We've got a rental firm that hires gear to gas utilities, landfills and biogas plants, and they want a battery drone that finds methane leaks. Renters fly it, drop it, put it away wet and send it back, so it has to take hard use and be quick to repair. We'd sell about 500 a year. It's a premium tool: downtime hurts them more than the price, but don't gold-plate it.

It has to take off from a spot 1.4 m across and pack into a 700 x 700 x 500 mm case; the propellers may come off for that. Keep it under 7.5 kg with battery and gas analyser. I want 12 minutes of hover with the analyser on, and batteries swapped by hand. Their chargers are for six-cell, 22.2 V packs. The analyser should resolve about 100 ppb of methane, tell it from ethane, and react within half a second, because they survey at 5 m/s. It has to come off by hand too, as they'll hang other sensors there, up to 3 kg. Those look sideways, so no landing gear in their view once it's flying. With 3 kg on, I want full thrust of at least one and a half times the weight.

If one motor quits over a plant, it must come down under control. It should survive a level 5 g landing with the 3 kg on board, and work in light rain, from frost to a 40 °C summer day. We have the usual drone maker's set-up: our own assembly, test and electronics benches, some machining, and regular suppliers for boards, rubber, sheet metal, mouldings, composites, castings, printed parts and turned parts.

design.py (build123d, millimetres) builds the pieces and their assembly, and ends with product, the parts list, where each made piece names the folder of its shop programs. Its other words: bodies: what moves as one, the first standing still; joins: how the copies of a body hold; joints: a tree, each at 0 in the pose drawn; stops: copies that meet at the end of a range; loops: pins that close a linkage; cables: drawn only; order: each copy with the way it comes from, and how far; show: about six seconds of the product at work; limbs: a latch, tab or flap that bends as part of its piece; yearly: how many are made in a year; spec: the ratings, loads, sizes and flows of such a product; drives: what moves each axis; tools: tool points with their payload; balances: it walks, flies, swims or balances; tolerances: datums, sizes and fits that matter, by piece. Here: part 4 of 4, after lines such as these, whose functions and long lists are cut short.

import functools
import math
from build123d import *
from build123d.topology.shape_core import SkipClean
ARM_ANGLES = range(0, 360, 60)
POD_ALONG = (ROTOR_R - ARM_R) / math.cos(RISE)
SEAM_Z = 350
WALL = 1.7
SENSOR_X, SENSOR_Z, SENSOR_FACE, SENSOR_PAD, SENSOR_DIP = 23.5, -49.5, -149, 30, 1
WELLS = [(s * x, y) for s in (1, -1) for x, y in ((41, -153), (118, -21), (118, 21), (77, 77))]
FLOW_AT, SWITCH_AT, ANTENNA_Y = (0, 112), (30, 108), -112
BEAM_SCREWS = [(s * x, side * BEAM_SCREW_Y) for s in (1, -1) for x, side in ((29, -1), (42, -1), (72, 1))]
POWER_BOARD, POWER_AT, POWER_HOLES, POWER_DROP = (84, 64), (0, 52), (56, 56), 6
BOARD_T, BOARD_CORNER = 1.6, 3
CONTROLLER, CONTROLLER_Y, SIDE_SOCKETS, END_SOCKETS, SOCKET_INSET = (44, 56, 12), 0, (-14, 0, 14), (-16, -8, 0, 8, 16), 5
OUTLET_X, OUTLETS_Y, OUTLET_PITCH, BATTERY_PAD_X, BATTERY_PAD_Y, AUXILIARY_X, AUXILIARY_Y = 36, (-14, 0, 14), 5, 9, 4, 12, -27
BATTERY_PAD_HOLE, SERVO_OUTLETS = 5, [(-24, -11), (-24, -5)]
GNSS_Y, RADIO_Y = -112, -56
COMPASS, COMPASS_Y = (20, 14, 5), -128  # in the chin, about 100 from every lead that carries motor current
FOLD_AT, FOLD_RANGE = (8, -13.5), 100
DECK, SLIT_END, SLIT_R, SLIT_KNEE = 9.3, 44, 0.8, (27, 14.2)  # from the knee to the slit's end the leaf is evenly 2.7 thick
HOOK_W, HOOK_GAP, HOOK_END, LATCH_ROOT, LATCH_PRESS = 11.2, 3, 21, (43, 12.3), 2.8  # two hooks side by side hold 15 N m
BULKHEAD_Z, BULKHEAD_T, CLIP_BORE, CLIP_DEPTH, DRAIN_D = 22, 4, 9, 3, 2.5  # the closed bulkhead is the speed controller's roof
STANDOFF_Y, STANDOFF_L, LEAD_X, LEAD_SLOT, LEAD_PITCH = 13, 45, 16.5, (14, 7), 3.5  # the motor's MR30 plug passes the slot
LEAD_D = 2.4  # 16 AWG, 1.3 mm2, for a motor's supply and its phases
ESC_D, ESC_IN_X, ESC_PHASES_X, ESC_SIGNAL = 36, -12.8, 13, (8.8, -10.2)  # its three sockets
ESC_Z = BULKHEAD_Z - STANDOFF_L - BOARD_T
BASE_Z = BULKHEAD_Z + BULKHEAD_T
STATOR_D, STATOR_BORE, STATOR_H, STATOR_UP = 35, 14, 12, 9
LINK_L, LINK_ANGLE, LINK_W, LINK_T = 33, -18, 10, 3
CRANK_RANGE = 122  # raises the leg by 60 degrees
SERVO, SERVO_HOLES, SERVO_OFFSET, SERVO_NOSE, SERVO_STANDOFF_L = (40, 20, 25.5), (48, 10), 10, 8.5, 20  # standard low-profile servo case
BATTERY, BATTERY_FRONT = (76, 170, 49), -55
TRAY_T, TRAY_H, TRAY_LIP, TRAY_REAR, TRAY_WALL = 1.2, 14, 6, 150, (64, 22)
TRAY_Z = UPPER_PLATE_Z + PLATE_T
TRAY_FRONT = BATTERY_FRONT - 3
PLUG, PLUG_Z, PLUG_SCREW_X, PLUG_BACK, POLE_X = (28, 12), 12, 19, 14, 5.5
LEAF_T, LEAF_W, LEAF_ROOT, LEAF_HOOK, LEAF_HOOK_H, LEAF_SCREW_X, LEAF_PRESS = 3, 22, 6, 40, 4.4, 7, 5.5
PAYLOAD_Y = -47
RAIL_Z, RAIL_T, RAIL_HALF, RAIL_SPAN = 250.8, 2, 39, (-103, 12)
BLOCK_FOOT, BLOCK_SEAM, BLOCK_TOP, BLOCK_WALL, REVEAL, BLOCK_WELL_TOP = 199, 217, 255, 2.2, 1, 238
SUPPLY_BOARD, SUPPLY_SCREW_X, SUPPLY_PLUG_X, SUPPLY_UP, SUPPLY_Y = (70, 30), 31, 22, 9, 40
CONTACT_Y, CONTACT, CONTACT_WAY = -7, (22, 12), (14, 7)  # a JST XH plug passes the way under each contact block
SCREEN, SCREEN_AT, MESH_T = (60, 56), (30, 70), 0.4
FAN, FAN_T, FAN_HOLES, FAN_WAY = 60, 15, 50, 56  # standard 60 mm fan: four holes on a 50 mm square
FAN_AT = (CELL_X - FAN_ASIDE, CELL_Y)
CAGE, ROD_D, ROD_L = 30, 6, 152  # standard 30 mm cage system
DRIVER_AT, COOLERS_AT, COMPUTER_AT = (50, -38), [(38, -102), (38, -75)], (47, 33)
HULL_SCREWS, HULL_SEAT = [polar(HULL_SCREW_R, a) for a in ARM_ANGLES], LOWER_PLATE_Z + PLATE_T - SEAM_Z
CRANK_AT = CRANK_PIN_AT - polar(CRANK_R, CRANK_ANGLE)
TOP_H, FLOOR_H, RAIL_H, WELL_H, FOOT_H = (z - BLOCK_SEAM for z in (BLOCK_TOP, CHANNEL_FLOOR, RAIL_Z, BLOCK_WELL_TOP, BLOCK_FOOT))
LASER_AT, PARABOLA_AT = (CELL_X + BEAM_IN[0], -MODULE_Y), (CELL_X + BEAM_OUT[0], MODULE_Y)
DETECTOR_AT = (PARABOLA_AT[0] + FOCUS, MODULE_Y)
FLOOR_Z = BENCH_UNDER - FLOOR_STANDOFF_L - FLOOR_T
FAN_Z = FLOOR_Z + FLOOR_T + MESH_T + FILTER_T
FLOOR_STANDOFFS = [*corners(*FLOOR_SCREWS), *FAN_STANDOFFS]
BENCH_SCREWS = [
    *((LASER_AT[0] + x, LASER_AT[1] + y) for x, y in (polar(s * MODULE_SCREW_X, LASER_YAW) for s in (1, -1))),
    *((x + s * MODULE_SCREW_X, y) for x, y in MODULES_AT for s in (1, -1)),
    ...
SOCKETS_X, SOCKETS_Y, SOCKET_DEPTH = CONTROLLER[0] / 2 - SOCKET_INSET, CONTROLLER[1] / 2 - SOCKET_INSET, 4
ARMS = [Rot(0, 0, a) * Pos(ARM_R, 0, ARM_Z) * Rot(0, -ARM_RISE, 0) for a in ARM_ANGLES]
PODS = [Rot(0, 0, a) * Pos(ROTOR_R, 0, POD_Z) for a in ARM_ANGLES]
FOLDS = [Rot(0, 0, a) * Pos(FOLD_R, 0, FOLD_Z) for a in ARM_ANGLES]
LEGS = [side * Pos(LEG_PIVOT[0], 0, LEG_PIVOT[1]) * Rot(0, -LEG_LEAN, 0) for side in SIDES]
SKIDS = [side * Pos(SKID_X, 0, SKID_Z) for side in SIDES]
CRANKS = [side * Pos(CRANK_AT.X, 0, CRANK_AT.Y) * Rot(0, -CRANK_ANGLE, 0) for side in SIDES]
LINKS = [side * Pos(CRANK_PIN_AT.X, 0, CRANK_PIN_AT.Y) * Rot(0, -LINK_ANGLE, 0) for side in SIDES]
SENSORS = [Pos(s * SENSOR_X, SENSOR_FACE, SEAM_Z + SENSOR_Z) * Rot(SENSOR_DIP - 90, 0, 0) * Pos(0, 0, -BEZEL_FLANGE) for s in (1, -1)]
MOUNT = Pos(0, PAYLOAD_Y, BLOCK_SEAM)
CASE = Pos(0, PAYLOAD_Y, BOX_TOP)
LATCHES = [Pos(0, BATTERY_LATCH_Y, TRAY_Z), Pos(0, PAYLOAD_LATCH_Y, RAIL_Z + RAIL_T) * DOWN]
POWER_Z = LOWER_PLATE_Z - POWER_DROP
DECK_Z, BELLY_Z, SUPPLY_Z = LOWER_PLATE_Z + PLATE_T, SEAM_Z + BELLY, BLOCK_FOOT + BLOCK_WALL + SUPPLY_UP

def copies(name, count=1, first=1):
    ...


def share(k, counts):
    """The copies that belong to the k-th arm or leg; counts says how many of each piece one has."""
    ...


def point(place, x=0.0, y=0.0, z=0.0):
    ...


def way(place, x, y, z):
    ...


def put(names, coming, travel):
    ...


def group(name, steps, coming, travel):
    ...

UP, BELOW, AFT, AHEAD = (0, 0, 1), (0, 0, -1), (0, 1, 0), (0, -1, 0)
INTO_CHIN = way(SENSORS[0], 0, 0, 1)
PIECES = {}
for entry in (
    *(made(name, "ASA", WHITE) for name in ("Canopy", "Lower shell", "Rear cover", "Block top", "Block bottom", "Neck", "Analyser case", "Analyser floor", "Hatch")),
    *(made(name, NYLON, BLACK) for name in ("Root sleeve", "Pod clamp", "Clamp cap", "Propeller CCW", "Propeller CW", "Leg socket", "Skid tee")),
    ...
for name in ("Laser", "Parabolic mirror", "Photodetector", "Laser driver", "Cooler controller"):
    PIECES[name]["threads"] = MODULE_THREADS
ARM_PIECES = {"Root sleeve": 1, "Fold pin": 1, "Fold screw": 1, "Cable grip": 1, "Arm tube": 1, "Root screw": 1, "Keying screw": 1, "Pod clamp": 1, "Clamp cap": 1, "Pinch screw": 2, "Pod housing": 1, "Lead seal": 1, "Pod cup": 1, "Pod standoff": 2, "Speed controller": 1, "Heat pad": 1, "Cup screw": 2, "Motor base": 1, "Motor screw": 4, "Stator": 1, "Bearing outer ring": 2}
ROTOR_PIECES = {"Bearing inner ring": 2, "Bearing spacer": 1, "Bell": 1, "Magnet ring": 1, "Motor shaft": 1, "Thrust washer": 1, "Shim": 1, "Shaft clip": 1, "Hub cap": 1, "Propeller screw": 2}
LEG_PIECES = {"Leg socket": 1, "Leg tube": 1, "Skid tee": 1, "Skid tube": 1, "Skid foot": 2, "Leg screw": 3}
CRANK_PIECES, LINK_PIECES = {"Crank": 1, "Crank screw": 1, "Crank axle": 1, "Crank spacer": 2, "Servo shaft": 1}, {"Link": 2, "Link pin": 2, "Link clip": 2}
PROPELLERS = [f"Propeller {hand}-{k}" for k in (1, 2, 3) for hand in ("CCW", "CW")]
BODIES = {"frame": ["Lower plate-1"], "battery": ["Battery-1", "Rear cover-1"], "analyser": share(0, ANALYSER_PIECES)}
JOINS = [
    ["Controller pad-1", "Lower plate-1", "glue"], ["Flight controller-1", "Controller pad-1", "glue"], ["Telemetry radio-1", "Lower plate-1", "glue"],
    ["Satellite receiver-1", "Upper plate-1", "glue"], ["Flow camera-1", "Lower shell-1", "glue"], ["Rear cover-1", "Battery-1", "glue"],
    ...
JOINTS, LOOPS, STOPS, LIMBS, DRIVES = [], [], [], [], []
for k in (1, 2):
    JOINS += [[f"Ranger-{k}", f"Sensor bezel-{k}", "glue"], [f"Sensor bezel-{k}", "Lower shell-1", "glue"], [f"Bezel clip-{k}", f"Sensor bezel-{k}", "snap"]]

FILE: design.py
for k, (arm, pod, fold) in enumerate(zip(ARMS, PODS, FOLDS), 1):
    root, bracket, shaft = f"Root sleeve-{k}", f"Arm bracket-{k}", f"Motor shaft-{k}"
    BODIES[f"arm {k}"], BODIES[f"rotor {k}"] = share(k - 1, ARM_PIECES), [*share(k - 1, ROTOR_PIECES), PROPELLERS[k - 1]]
    JOINS += [[f"Arm tube-{k}", root, "glue"], [f"Arm tube-{k}", f"Pod clamp-{k}", "glue"], [f"Arm tube-{k}", f"Clamp cap-{k}", "glue"], [f"Stator-{k}", f"Motor base-{k}", "glue"]]
    JOINS += [[f"Magnet ring-{k}", f"Bell-{k}", "glue"], [shaft, f"Bell-{k}", "press"], [f"Shaft clip-{k}", shaft, "snap"], [f"Cable grip-{k}", root, "press"]]
    JOINS += [[f"Pod housing-{k}", f"Pod clamp-{k}", "glue"], [f"Heat pad-{k}", f"Pod cup-{k}", "glue"], [f"Lead seal-{k}", f"Pod housing-{k}", "press"]]
    for n in (2 * k - 1, 2 * k):
        JOINS += [[f"Fold bush-{n}", bracket, "press"], [f"Bracket dowel-{n}", bracket, "press"], [f"Bearing outer ring-{n}", f"Motor base-{k}", "glue"]]
    LIMBS.append({"name": f"latch {k}", "of": root, "box": [[-13, -25, DECK + 0.5], [LATCH_ROOT[0], 25, 26]], "at": point(arm, LATCH_ROOT[0], 0, LATCH_ROOT[1]), "axis": way(arm, 0, -1, 0), "range": [0, LATCH_PRESS]})
    JOINTS.append({"name": f"fold {k}", "type": "hinge", "on": "frame", "moves": f"arm {k}", "at": point(fold), "axis": way(fold, 0, 1, 0), "range": [0, FOLD_RANGE], "after": {f"latch {k}": LATCH_PRESS}, "holds_by": [root, bracket]})
    JOINTS.append({"name": f"rotor {k}", "type": "hinge", "on": f"arm {k}", "moves": f"rotor {k}", "at": point(pod, z=BASE_Z), "axis": list(UP if k % 2 else BELOW)})
    STOPS += [{"joint": f"fold {k}", "at": at, "between": [root, bracket]} for at in (0, FOLD_RANGE)]
    DRIVES.append({"joint": f"rotor {k}", "by": [f"Stator-{k}", f"Magnet ring-{k}"], "rated": 0.35, "peak": 0.55, "speed": 42000, "brake": False})

for k, (leg, crank_at, link_at) in enumerate(zip(LEGS, CRANKS, LINKS), 1):
    socket, raising = f"Leg socket-{k}", way(leg, 0, -1, 0)
    BODIES[f"leg {k}"], BODIES[f"crank {k}"], BODIES[f"link {k}"] = (share(k - 1, pieces) for pieces in (LEG_PIECES, CRANK_PIECES, LINK_PIECES))
    JOINS += [[f"Leg tube-{k}", socket, "glue"], [f"Leg tube-{k}", f"Skid tee-{k}", "glue"], [f"Skid tube-{k}", f"Skid tee-{k}", "glue"], [f"Stop pin-{k}", "Rear cheek-1", "press"]]
    JOINS += [[foot, f"Skid tube-{k}", "press"] for foot in share(k - 1, {"Skid foot": 2})]
    JOINS += [[f"Crank bush-{k}", "Rear cheek-1", "press"], [f"Crank bush-{k + 2}", "Front cheek-1", "press"]]
    JOINTS.append({"name": f"retract {k}", "type": "hinge", "on": "frame", "moves": f"crank {k}", "at": point(crank_at), "axis": way(leg, 0, 1, 0), "range": [0, CRANK_RANGE], "lifted": True})
    JOINTS.append({"name": f"link {k}", "type": "hinge", "on": f"crank {k}", "moves": f"link {k}", "at": point(link_at), "axis": raising})
    JOINTS.append({"name": f"leg {k}", "type": "hinge", "on": "frame", "moves": f"leg {k}", "at": point(leg), "axis": raising})
    LOOPS.append({"between": [f"link {k}", f"leg {k}"], "at": point(link_at, LINK_L), "axis": raising})
    STOPS.append({"joint": f"retract {k}", "at": 0, "between": [f"Crank-{k}", f"Stop pin-{k}"]})
    DRIVES.append({"joint": f"retract {k}", "by": [f"Servo case-{k}", f"Servo shaft-{k}"], "rated": 0.35, "peak": 1, "speed": 300, "brake": False})

for k, (body, coming, travel, start) in enumerate((("battery", AFT, 215, (0, BATTERY_FRONT, TRAY_Z)), ("analyser", AHEAD, 125, (0, PAYLOAD_Y, RAIL_Z))), 1):
    LIMBS.append({"name": f"{body} latch", "of": f"Leaf latch-{k}", "box": [[-20, LEAF_ROOT, -8], [20, 60, 8]], "at": point(LATCHES[k - 1], 0, LEAF_ROOT, -LEAF_T / 2), "axis": way(LATCHES[k - 1], -1, 0, 0), "range": [0, LEAF_PRESS]})
    JOINTS.append({"name": body, "type": "slide", "on": "frame", "moves": body, "at": list(start), "axis": list(coming), "range": [0, travel], "comes_out": True, "after": {f"{body} latch": LEAF_PRESS}})


def arm_steps(k):
    """Motor, pod and arm are built on the bench; the arm is then pinned to its bracket."""
    arm, n = ARMS[k], k + 1
    out, across, under = way(arm, 1, 0, 0), way(arm, 0, 1, 0), way(arm, 0, 0, -1)
    bearings = [[f"Bearing outer ring-{m}", f"Bearing inner ring-{m}"] for m in (2 * n - 1, 2 * n)]
    rotor = [put(f"Bell-{n}", UP, 0), put(f"Motor shaft-{n}", UP, 50), put(f"Magnet ring-{n}", BELOW, 40), put(f"Thrust washer-{n}", BELOW, 35)]
    motor = [put(f"Motor base-{n}", UP, 0), put(bearings[0], BELOW, 10), put(f"Bearing spacer-{n}", UP, 25), put(bearings[1], UP, 10), put(f"Stator-{n}", UP, 25), *group(f"rotor {n}", rotor, UP, 40), put(f"Shim-{n}", BELOW, 10), put(f"Shaft clip-{n}", way(PODS[k], -1, 0, 0), 22)]
    pod = [put(f"Pod housing-{n}", UP, 0), put(share(k, {"Pod standoff": 2}), BELOW, 35), *group(f"motor {n}", motor, UP, 30), put(share(k, {"Motor screw": 4}), BELOW, 65), put(f"Lead seal-{n}", BELOW, 30)]
    steps = [
        put(f"Root sleeve-{n}", UP, 0), put(f"Arm tube-{n}", out, 45), put(f"Pod clamp-{n}", out, 45),
        put(f"Clamp cap-{n}", BELOW, 25), put(share(k, {"Pinch screw": 2}), BELOW, 25), put([f"Root screw-{n}", f"Keying screw-{n}"], under, 15), put(f"Cable grip-{n}", way(arm, -1, 0, 0), 35),
        *group(f"pod {n}", pod, UP, 60), put(f"Speed controller-{n}", BELOW, 15), *group(f"cup {n}", [put(f"Pod cup-{n}", UP, 0), put(f"Heat pad-{n}", UP, 30)], BELOW, 35), put(share(k, {"Cup screw": 2}), BELOW, 20),
    ]
    swung = {**put(f"@arm {n}", way(arm * Rot(0, 30, 0), 1, 0, 0), 30), "turn": {"at": point(FOLDS[k]), "axis": across, "angle": 30}}
    return [{"group": f"arm {n}", "steps": steps}, swung, put(f"Fold pin-{n}", across, 35), put(f"Fold screw-{n}", way(arm, 0, -1, 0), 22)]


def bracket_steps(k):
    """Dowels and bushes are pressed in on the bench, and a washer is pushed onto the end of each bush."""
    bushes = [put(copy, way(ARMS[k], 0, s, 0), 8) for name in ("Fold bush", "Fold washer") for copy, s in zip(share(k, {name: 2}), (1, -1))]
    return group(f"bracket {k + 1}", [put(f"Arm bracket-{k + 1}", UP, 0), put(share(k, {"Bracket dowel": 2}), BELOW, 8), *bushes], UP, 20)


def beam_steps():
    front = [put("Front cheek-1", UP, 0), put(copies("Crank bush", 2, 3), AFT, 6), put(copies("Cheek screw", 8), AFT, 10), put(copies("Servo standoff", 8), AHEAD, 8)]
    return group("beam", [put("Rear cheek-1", UP, 0), put(copies("Crank bush", 2), AHEAD, 6), put(copies("Stop pin", 2), AFT, 32), *group("front cheek", front, AHEAD, 27)], BELOW, 20)


def retract_steps(k):
    """The crank and its spacers are held between the cheeks, the axle is pushed through them, and the servo goes into the axle's head."""
    n = k + 1
    toggle = [put(f"Crank-{n}", UP, 0), put(share(k, {"Link": 2}), UP, 15), put(f"Link pin-{2 * n - 1}", AHEAD, 21), put(f"Link clip-{2 * n - 1}", BELOW, 12)]
    axle = [put(share(k, {"Crank spacer": 2}), BELOW, 45), put(f"Crank axle-{n}", AHEAD, 45), put(f"Crank screw-{n}", way(CRANKS[k], 0, 0, -1), 8)]
    return [*group(f"toggle {n}", toggle, BELOW, 45), *axle, put([f"Servo case-{n}", f"Servo shaft-{n}"], AHEAD, 15), put(share(k, {"Servo screw": 4}), AHEAD, 25)]


def leg_steps(k):
    n, down = k + 1, way(LEGS[k], 0, 0, -1)
    feet = [put(foot, way(SKIDS[k], 0, s, 0), 65) for foot, s in zip(share(k, {"Skid foot": 2}), (-1, 1))]
    keys = [put(copies("Leg screw", 2, 3 * k + 1), way(LEGS[k], -1, 0, 0), 10), put(f"Leg screw-{3 * n}", way(SKIDS[k], -1, 0, 0), 10)]
    steps = [put(f"Leg socket-{n}", UP, 0), put(f"Leg tube-{n}", down, 40), put(f"Skid tee-{n}", down, 40), put(f"Skid tube-{n}", AFT, 175), *keys, *feet]
    pins = [put(f"Pivot pin-{n}", AHEAD, 35), put(f"Pivot clip-{n}", BELOW, 12), put(f"Link pin-{2 * n}", AHEAD, 21), put(f"Link clip-{2 * n}", BELOW, 12)]
    return [*group(f"leg {n}", steps, down, 45), *pins]


def cell_steps():
    """The duct goes on the bench first, a mirror at each end of it, and the rods pass beside it through both holders."""
    steps = [*group("duct", [put("Cell duct-1", UP, 0), put("Fan gasket-1", BELOW, 10)], BELOW, 20), put(copies("Duct screw", 2), UP, 12)]
    for k, facing in ((1, AFT), (2, AHEAD)):
        steps += group(f"mirror {k}", [put(f"Mirror holder-{k}", UP, 0), put(f"Cell mirror-{k}", facing, 10), put(f"Mirror screw-{k}", BELOW, 10)], BELOW, 45)
    steps.append(put(copies("Cage rod", 4), AFT, ROD_L + 5))
    return [*steps, put(["Rod screw-3", "Rod screw-4", "Rod screw-5", "Rod screw-6"], (1, 0, 0), 5), put(["Rod screw-1", "Rod screw-2", "Rod screw-7", "Rod screw-8"], (-1, 0, 0), 5)]


ORDER = [
    put("Lower plate-1", UP, 0), *(step for k in range(6) for step in bracket_steps(k)), put(copies("Lower plate screw", 12), BELOW, 12),
    *beam_steps(), put(copies("Beam screw", len(BEAM_SCREWS)), UP, 12), put(copies("Beam nut", len(BEAM_SCREWS)), BELOW, 65),
    *retract_steps(0), *retract_steps(1),
    put(copies("Mount standoff", 4), BELOW, 10), put(copies("Standoff screw", 4), UP, 12),
    put(copies("Board screw", 4), UP, 20), put(copies("Board spacer", 4), BELOW, 18), put("Power board-1", BELOW, 12), put(copies("Board nut", 4), BELOW, 10),
    put(["Controller pad-1", "Telemetry radio-1"], UP, 15), put("Flight controller-1", UP, 20),
    *group("deck", [
        put("Tray-1", UP, 0), put("Leaf latch-1", BELOW, 12), put(["Latch screw-1", "Latch screw-3"], UP, 12), put("Battery socket-1", AHEAD, 15), put(copies("Socket screw", 2), AFT, 10),
        put("Upper plate-1", BELOW, 15), put(copies("Tray screw", 4), UP, 12), put(copies("Tray nut", 4), BELOW, 10), put("Satellite receiver-1", UP, 15),
    ], UP, 40),
    put(copies("Upper plate screw", 12), UP, 12),
    *group("belly", [
        put("Lower shell-1", UP, 0),
        *(step for k in (1, 2) for step in group(f"ranger {k}", [put(f"Sensor bezel-{k}", UP, 0), put(f"Ranger-{k}", INTO_CHIN, 12)], way(SENSORS[0], 0, 0, -1), 15)),
        put(copies("Bezel clip", 2), INTO_CHIN, 12), put(["Flow camera-1", "Safety switch-1", "Radio antenna-1", "Compass-1"], UP, 15), put("Switch nut-1", BELOW, 10),
    ], BELOW, 100),
    put(copies("Hull screw", len(HULL_SCREWS)), BELOW, 15), put("Belly grommet-1", BELOW, 8),
    *group("rail", [
        put("Rail-1", UP, 0), put(copies("Damper", 4), UP, 10), put(copies("Mount post", 4), UP, 12), put("Leaf latch-2", UP, 12), put(["Latch screw-2", "Latch screw-4"], BELOW, 12), put("Spring contacts-1", BELOW, 10),
    ], BELOW, 20),
    put(copies("Damper washer", 4), BELOW, 5), put(copies("Post screw", 4), BELOW, 45),
    *(step for k in range(2) for step in leg_steps(k)),
    *(step for k in range(6) for step in arm_steps(k)),
    put("Hatch-1", BELOW, 10), put(copies("Hatch screw", 4), BELOW, 12),
    put("Canopy-1", UP, 70), put(copies("Shell screw", len(WELLS)), BELOW, 70),
    *group("analyser", [
        *group("optics", [
            put("Optical bench-1", UP, 0), put("Grommet-1", UP, 8), *cell_steps(),
            put(["Laser-1", "Parabolic mirror-1", "Photodetector-1", "Laser driver-1", "Computer-1", *copies("Cooler controller", 2), *copies("Floor standoff", len(FLOOR_STANDOFFS))], BELOW, 45),
            put(copies("Bench screw", len(BENCH_SCREWS)), UP, 12),
        ], UP, 0),
        put("Analyser case-1", UP, 110), put("Neck-1", UP, 10),
        *group("block", [
            put("Block bottom-1", UP, 0), put(copies("Neck post", 4), UP, 50), put("Supply board-1", UP, 20), put(copies("Supply screw", 2), UP, 20),
            *group("block top", [put("Block top-1", UP, 0), put("Contact pads-1", UP, 15)], UP, 30), put(copies("Block screw", 4), BELOW, 50),
        ], UP, 45),
        put(copies("Neck screw", 4), BELOW, 115),
        *group("floor", [put("Analyser floor-1", UP, 0), put(["Air screen-1", "Fan screen-1"], UP, 5), put("Air filter-1", UP, 10), put("Fan-1", UP, 10), put(copies("Fan screw", 4), BELOW, 32), put(copies("Fan nut", 4), UP, 10)], BELOW, 25), put(copies("Floor screw", len(FLOOR_STANDOFFS)), BELOW, 12),
    ], AHEAD, 125),
    *group("battery", [put("Battery-1", UP, 0), put("Rear cover-1", UP, 70)], AFT, 225),
    put(PROPELLERS, UP, 20), put(copies("Hub cap", 6), UP, 10), put(copies("Propeller screw", 12), UP, 15),
]


def cable(d, finish, *runs):
    """Each run is a body, a place and the points in that place's frame that the cable passes; a point may go on with the cable's direction there."""
    stops = [(body, Vector(point(place, *p[:3])), p[3:] and Vector(way(place, *p[3:]))) for body, place, points in runs for p in points]
    ahead = [given or stops[min(k + 1, len(stops) - 1)][1] - stops[max(k - 1, 0)][1] for k, (_, _, given) in enumerate(stops)]
    return {"d": d, "finish": finish, "through": [[body, list(p), [round(v, 3) for v in to.normalized()]] for (body, p, _), to in zip(stops, ahead)]}


def fixed(*points):
    return "frame", Pos(), points


def bent(d, *path):
    """The points of a cable that runs straight from corner to corner and rounds each at a little over three diameters."""
    radius, (start, *turns, end) = 3.05 * d, map(Vector, path)
    points = [(start, (turns[0] - start).normalized())]
    for before, corner, after in zip((start, *turns), turns, (*turns[1:], end)):
        back, on = (before - corner).normalized(), (after - corner).normalized()
        half = math.radians(back.get_angle(on)) / 2
        middle = corner + (back + on).normalized() * radius * (1 / math.sin(half) - 1)
        points += [(corner + back * radius / math.tan(half), -back), (middle, on - back), (corner + on * radius / math.tan(half), on)]
    points.append((end, on))
    return [(*p, *to) for k, (p, to) in enumerate(points) if k == len(points) - 1 or (points[k + 1][0] - p).length > 0.3 * d]


def laid(d, finish, *path):
    return cable(d, finish, fixed(*bent(d, *path)))


def along_arm_to_pod(k, side, v, w, in_pod):
    """From beside the bracket, over a loop that gives the 24 mm that the fold takes, through bracket, tube and clamp into the pod."""
    beside = [(r, side * t, z + w) for r, t, z in ((104, 11, 335), (120, 11, 335), (128, 12, 344), (129, 13, 360), (136.5, 13, 367.5), (144, 13, 360), (147, 12, 351))]
    return [
        ("frame", Rot(0, 0, ARM_ANGLES[k]), beside),
        ("frame", ARMS[k], [(-20, side * 9, w), (-9, side * 2.5 + v, w)]),
        (f"arm {k + 1}", ARMS[k], [(u, v, w) for u in (10, 24, 120, POD_ALONG - 42, POD_ALONG - 31)]),
        (f"arm {k + 1}", PODS[k], in_pod),
    ]


# Electrics
# 22.2 V, 34 A in hover, 66 A at rated torque and 140 A in a burst: fused 150 A battery, 150 A socket, 8 AWG pair, power board with its current shunts.
# 22.2 V, 11 A rated and 23 A peak each: six XT30 outlets, a 16 AWG pair in each arm, a speed controller, three 16 AWG phase leads on an MR30 plug to the stator.
# A speed controller gives 15 A to the phases for as long as it is asked, and its thermistor backs off from 100 C.
# Its shunt lies under the lower switches and reads the phase current: the controller holds that to 23 A, and its comparator ends any pulse at 25 A.
# 22.2 V, 2 A: two fused outlets for the legs' servos. Each has its own channel of the flight controller, with its own end points, and the second is reversed,
# because the mirrored cranks turn opposite ways. The legs come down when the radio link fails or a motor stops in flight.
# 5 V, 3 A: fused converter on the power board; it feeds the flight controller, which feeds radio, receiver, compass, rangers and flow camera.
# 22.2 V, 2 A: fused payload outlet, spring contacts, supply board; its 5 V, 3 A feed computer, laser driver, cooler controllers and fan.
# Motor out: the flight controller takes that rotor out of its mix, gives up heading and lands on the other five.
# Signals: a twisted pair from the flight controller to each speed controller, which reports its motor's speed back over it; a serial pair through the contacts to the computer.
# Stop: the safety switch and the radio's cut-off disarm the flight controller, and the speed controllers and servos stop without its pulses.
# The rotors have no brakes or encoders: the speed controllers read the back voltage.
# Each lead ends in a keyed plug; only the battery's pair is soldered to its board.
RED, DARK, GREY = "#c0281e plastic", "black rubber", "#8a8a8e plastic"
SOCKET_Z, PLUGS_Z, ESC_TOP = DECK_Z + 3 + CONTROLLER[2] - SOCKET_DEPTH, POWER_Z - BOARD_T, ESC_Z + BOARD_T
MAIN_Z, OVER_Z = 336.5, 344  # the heights of the battery's pair, and of the leads that cross it
CABLES = []
for s, colour, run in ((1, RED, [(35, -43), (35, 37)]), (-1, DARK, [(28.5, -39.5), (28.5, 34)])):  # side by side, so that their fields cancel
    start, end = (s * POLE_X, TRAY_FRONT - TRAY_T - PLUG_BACK + 4), (s * BATTERY_PAD_X, POWER_AT[1] + BATTERY_PAD_Y)
    CABLES.append(laid(6, colour, (*start, TRAY_Z + PLUG_Z - PLUG[1] / 2), *((*p, MAIN_Z) for p in (start, *run, end)), (*end, POWER_Z)))
for k, (s, row, side, run) in enumerate(((1, 1, 1, [(72, 17)]), (1, 2, -1, [(56, 58)]), (-1, 2, 1, [(56, 58)]), (-1, 1, -1, [(72, 17)]), (-1, 0, -1, [(50, -5), (54, -55)]), (1, 0, 1, [(50, -5), (54, -55)]))):
    for n, (colour, t) in enumerate(((RED, -1), (DARK, 1))):
        y, up = POWER_AT[1] + OUTLETS_Y[row] + s * (n - 0.5) * OUTLET_PITCH, 21 + 6 * row
        low, window = PLUGS_Z - 18 - 3 * row, (s * (46.5 + 3 * n), up)
        rise = bent(LEAD_D, *((s * OUTLET_X, y, z) for z in (PLUGS_Z, low)), (*window, low), (*window, 331), *((s * (u + 3 * n), v, 331) for u, v in run))
        pole, top = -t * OUTLET_PITCH / 2, 12 + 3 * n
        loop = [(-23, t * 1.6, -7.8), (-16.5, t * 4.6, -5.4), (-13, t * 10.6, 1.5), (-12, t * 12.5, top - 3), (-12 - n, t * 5, top + 4.5), (ESC_IN_X, pole, top - 3), (ESC_IN_X, pole, ESC_TOP)]
        CABLES.append(cable(LEAD_D, colour, fixed(*rise), *along_arm_to_pod(k, side * (1 + 0.2 * n), t * 1.2, 0.5, loop)))
    y = SIDE_SOCKETS[row]
    signal = bent(1.6, (s * SOCKETS_X, y, SOCKET_Z), (s * SOCKETS_X, y, OVER_Z), (s * 40, y, OVER_Z), (s * (run[-1][0] - 4), run[-1][1], 335))
    CABLES.append(cable(1.6, GREY, fixed(*signal), *along_arm_to_pod(k, side * 0.8, 0, -1.5, [(-22.5, -1.5, -10.6), (-17, -6, -9.6), (-10, -7.6, -8), (0, -8, -7), (6.5, -9.5, -9.5), (*ESC_SIGNAL, -16), (*ESC_SIGNAL, ESC_TOP)])))
    for y in (LEAD_PITCH, 0, -LEAD_PITCH):
        CABLES.append(cable(LEAD_D, DARK, (f"arm {k + 1}", PODS[k], [(ESC_PHASES_X, y, ESC_TOP), (ESC_PHASES_X, y, -2), (LEAD_X, y, BULKHEAD_Z - 4), (LEAD_X, y, BASE_Z), (LEAD_X - 1.5, y * 0.8, BASE_Z + STATOR_UP - 2)])))
FRONT, REAR = ([[(x, s * SOCKETS_Y, SOCKET_Z), (x, s * SOCKETS_Y, OVER_Z)] for x in END_SOCKETS] for s in (-1, 1))
HOLE_Y, AUXILIARY, RANGER_Z, SUPPLY_TOP = PAYLOAD_Y + CONTACT_Y, POWER_AT[1] + AUXILIARY_Y, SEAM_Z + SENSOR_Z, SUPPLY_Z + BOARD_T - BLOCK_SEAM
CABLES += [
    *(laid(2, GREY, *FRONT[n], (s * 22, -36, OVER_Z), (s * 22, -64, OVER_Z), (s * 14, -104, 328), (s * SENSOR_X, -122, RANGER_Z), (s * SENSOR_X, SENSOR_FACE + 11, RANGER_Z)) for n, s in ((0, -1), (4, 1))),
    laid(2, GREY, *FRONT[1], (-9, -34, OVER_Z), (-15, -60, 336), (-9, -106, 328), (-19, COMPASS_Y, 294), (-19, COMPASS_Y, BELLY_Z + WALL + 2.5), (3 - COMPASS[0] / 2, COMPASS_Y, BELLY_Z + WALL + 2.5)),
    laid(2, GREY, *FRONT[2], (-2, -38, OVER_Z), (-14, -62, OVER_Z), (-14, -73, OVER_Z), (0, -88, TRAY_Z + 3.5), (0, GNSS_Y + 16, TRAY_Z + 3.5)),
    laid(2, GREY, *FRONT[3], (4, -36, OVER_Z), (2, -36, DECK_Z + 5), (0, RADIO_Y + 10, DECK_Z + 5)),
    laid(2, GREY, *REAR[1], (-1, 62, OVER_Z), (-1, 74, 317.5), (-1, 92, 317.5), (0, 92, BELLY_Z + WALL + 4.5), (0, FLOW_AT[1] - 8, BELLY_Z + WALL + 4.5)),
    laid(2, GREY, *REAR[2], (2, 62, OVER_Z), (4, 74, 317.5), (6, 90, 317.5), (*SWITCH_AT, 302), (*SWITCH_AT, BELLY_Z + 12)),
    laid(2.4, GREY, *REAR[0], (-43.5, 18.5, OVER_Z), (-43.5, 18.5, 297), (-AUXILIARY_X, AUXILIARY, 297), (-AUXILIARY_X, AUXILIARY, PLUGS_Z)),
    *(laid(1.6, DARK, (-x, POWER_AT[1] + y, PLUGS_Z), (-x, POWER_AT[1] + y, 285), (s * 4, 24, 285), (s * 3, -46, 285), (s * 3, -46, 297), (s * (CRANK_AT.X - SERVO_OFFSET - SERVO[0] / 2), -46, 297)) for s, (x, y) in zip((1, -1), SERVO_OUTLETS)),
    cable(1.2, DARK, fixed((0, RADIO_Y - 13, DECK_Z + 5), (0, -90, 327), (0, -106, 321), (0, ANTENNA_Y, 300), (0, ANTENNA_Y, BELLY_Z + WALL + 1))),
    laid(3, DARK, (AUXILIARY_X, AUXILIARY, PLUGS_Z), (AUXILIARY_X, AUXILIARY, 288), (0, 6, 288), (0, HOLE_Y, 288), (0, HOLE_Y, RAIL_Z)),
    cable(3, DARK, ("analyser", MOUNT, bent(3, (0, CONTACT_Y, FLOOR_H), (0, CONTACT_Y, 14), *((-SUPPLY_PLUG_X, SUPPLY_Y, z) for z in (14, SUPPLY_TOP))))),
    cable(3.5, DARK, ("analyser", MOUNT, bent(3.5, *((SUPPLY_PLUG_X, SUPPLY_Y, z) for z in (SUPPLY_TOP, 14)), (0, 0, 14), (0, 0, FOOT_H))), ("analyser", CASE, bent(3.5, (0, 0, 0), (0, 0, -46), (23, 15, -46), (23, 15, -27.6)))),
]

for points in (
    ((23, 5, -27.6), (30, -12, -40), (34, DRIVER_AT[1] + 12, -18)),
    ((23, 10, -27.6), (17, -40, -40), (24, COOLERS_AT[1][1] + 11, -14)),
    ((23, 20, -27.6), (10, -60, -42), (16, COOLERS_AT[0][1], -14)),
    ((23, 40, -27.6), (16, 64, -40), (DETECTOR_AT[0], DETECTOR_AT[1] - 12, -26)),
    ((28, DRIVER_AT[1], -17), (-4, -76, -30), (LASER_AT[0] + 16, LASER_AT[1], -26)),
    ((16, COOLERS_AT[0][1] - 6, -14), (-8, -108, -22), (LASER_AT[0] + 16, LASER_AT[1] - 8, -20)),
    ((23, 0, -27.6), (12, 2, -70), (FAN_AT[0] + FAN / 2, FAN_AT[1], FAN_Z + FAN_T / 2)),
    ((60, COOLERS_AT[1][1], -14), (72, -62, -32), (79, 0, -42), (50, 84, -42), (DETECTOR_AT[0] + 16, DETECTOR_AT[1], -30)),
):
    CABLES.append(cable(2, GREY, ("analyser", CASE, points)))


def each(name, count, value):
    return {f"{name} {k}": value for k in range(1, count + 1)}


# The arms fold with the legs down and the propellers turned aside; for transport these are screwed off. The legs retract in flight, with the arms out.
SHOW = [
    {"move": {**each("latch", 6, LATCH_PRESS), **{f"rotor {k}": 15 if k % 2 else -15 for k in range(1, 7)}}, "seconds": 0.3},
    {"move": each("fold", 6, FOLD_RANGE), "seconds": 1},
    {"move": each("fold", 6, 0), "seconds": 1},
    {"move": each("latch", 6, 0), "seconds": 0.2},
    {"move": each("rotor", 6, 360), "seconds": 0.6, "steady": True},
    {"move": {**each("rotor", 6, 1080), **each("retract", 2, CRANK_RANGE)}, "seconds": 1.2, "steady": True},
    {"move": each("rotor", 6, 1440), "seconds": 0.6, "steady": True},
    {"move": {**each("rotor", 6, 2160), **each("retract", 2, 0)}, "seconds": 1.2, "steady": True},
]
product = {
    "name": "Six-rotor methane survey drone",
    "yearly": 500,
    "pieces": PIECES,
    "bodies": BODIES,
    "joins": JOINS,
    "joints": JOINTS,
    "loops": LOOPS,
    "stops": STOPS,
    "limbs": LIMBS,
    "drives": DRIVES,
    "tools": [{"on": "Rail-1", "at": [0, PAYLOAD_Y, RAIL_Z], "payload_kg": 3}],
    "balances": True,  # hovers at 4650 rpm; at 7000 rpm six rotors give 150 N, 1.8 times the weight with 3 kg of payload
    "tolerances": {"together": [["Front cheek", "Rear cheek"]]},  # the cheeks' holes for pins and bushes are reamed in line, and the two stay a pair
    "cables": CABLES,
    "order": ORDER,
    "show": SHOW,
    "spec": {
        "grams": 6800,
        "volts": 22.2,
        "loads": [{"joint": "fold 1", "newton_metres": 15}, {"joint": "leg 1", "newton_metres": 40}, {"on": "Hub cap-1", "newtons": 25, "way": list(UP)}],
        "flows": [{"of": "air", "in": point(CASE, FAN_AT[0] + 20, FAN_AT[1] + 10, FLOOR_Z + 1), "out": point(CASE, *SCREEN_AT, FLOOR_Z + 1)}],
    },
}
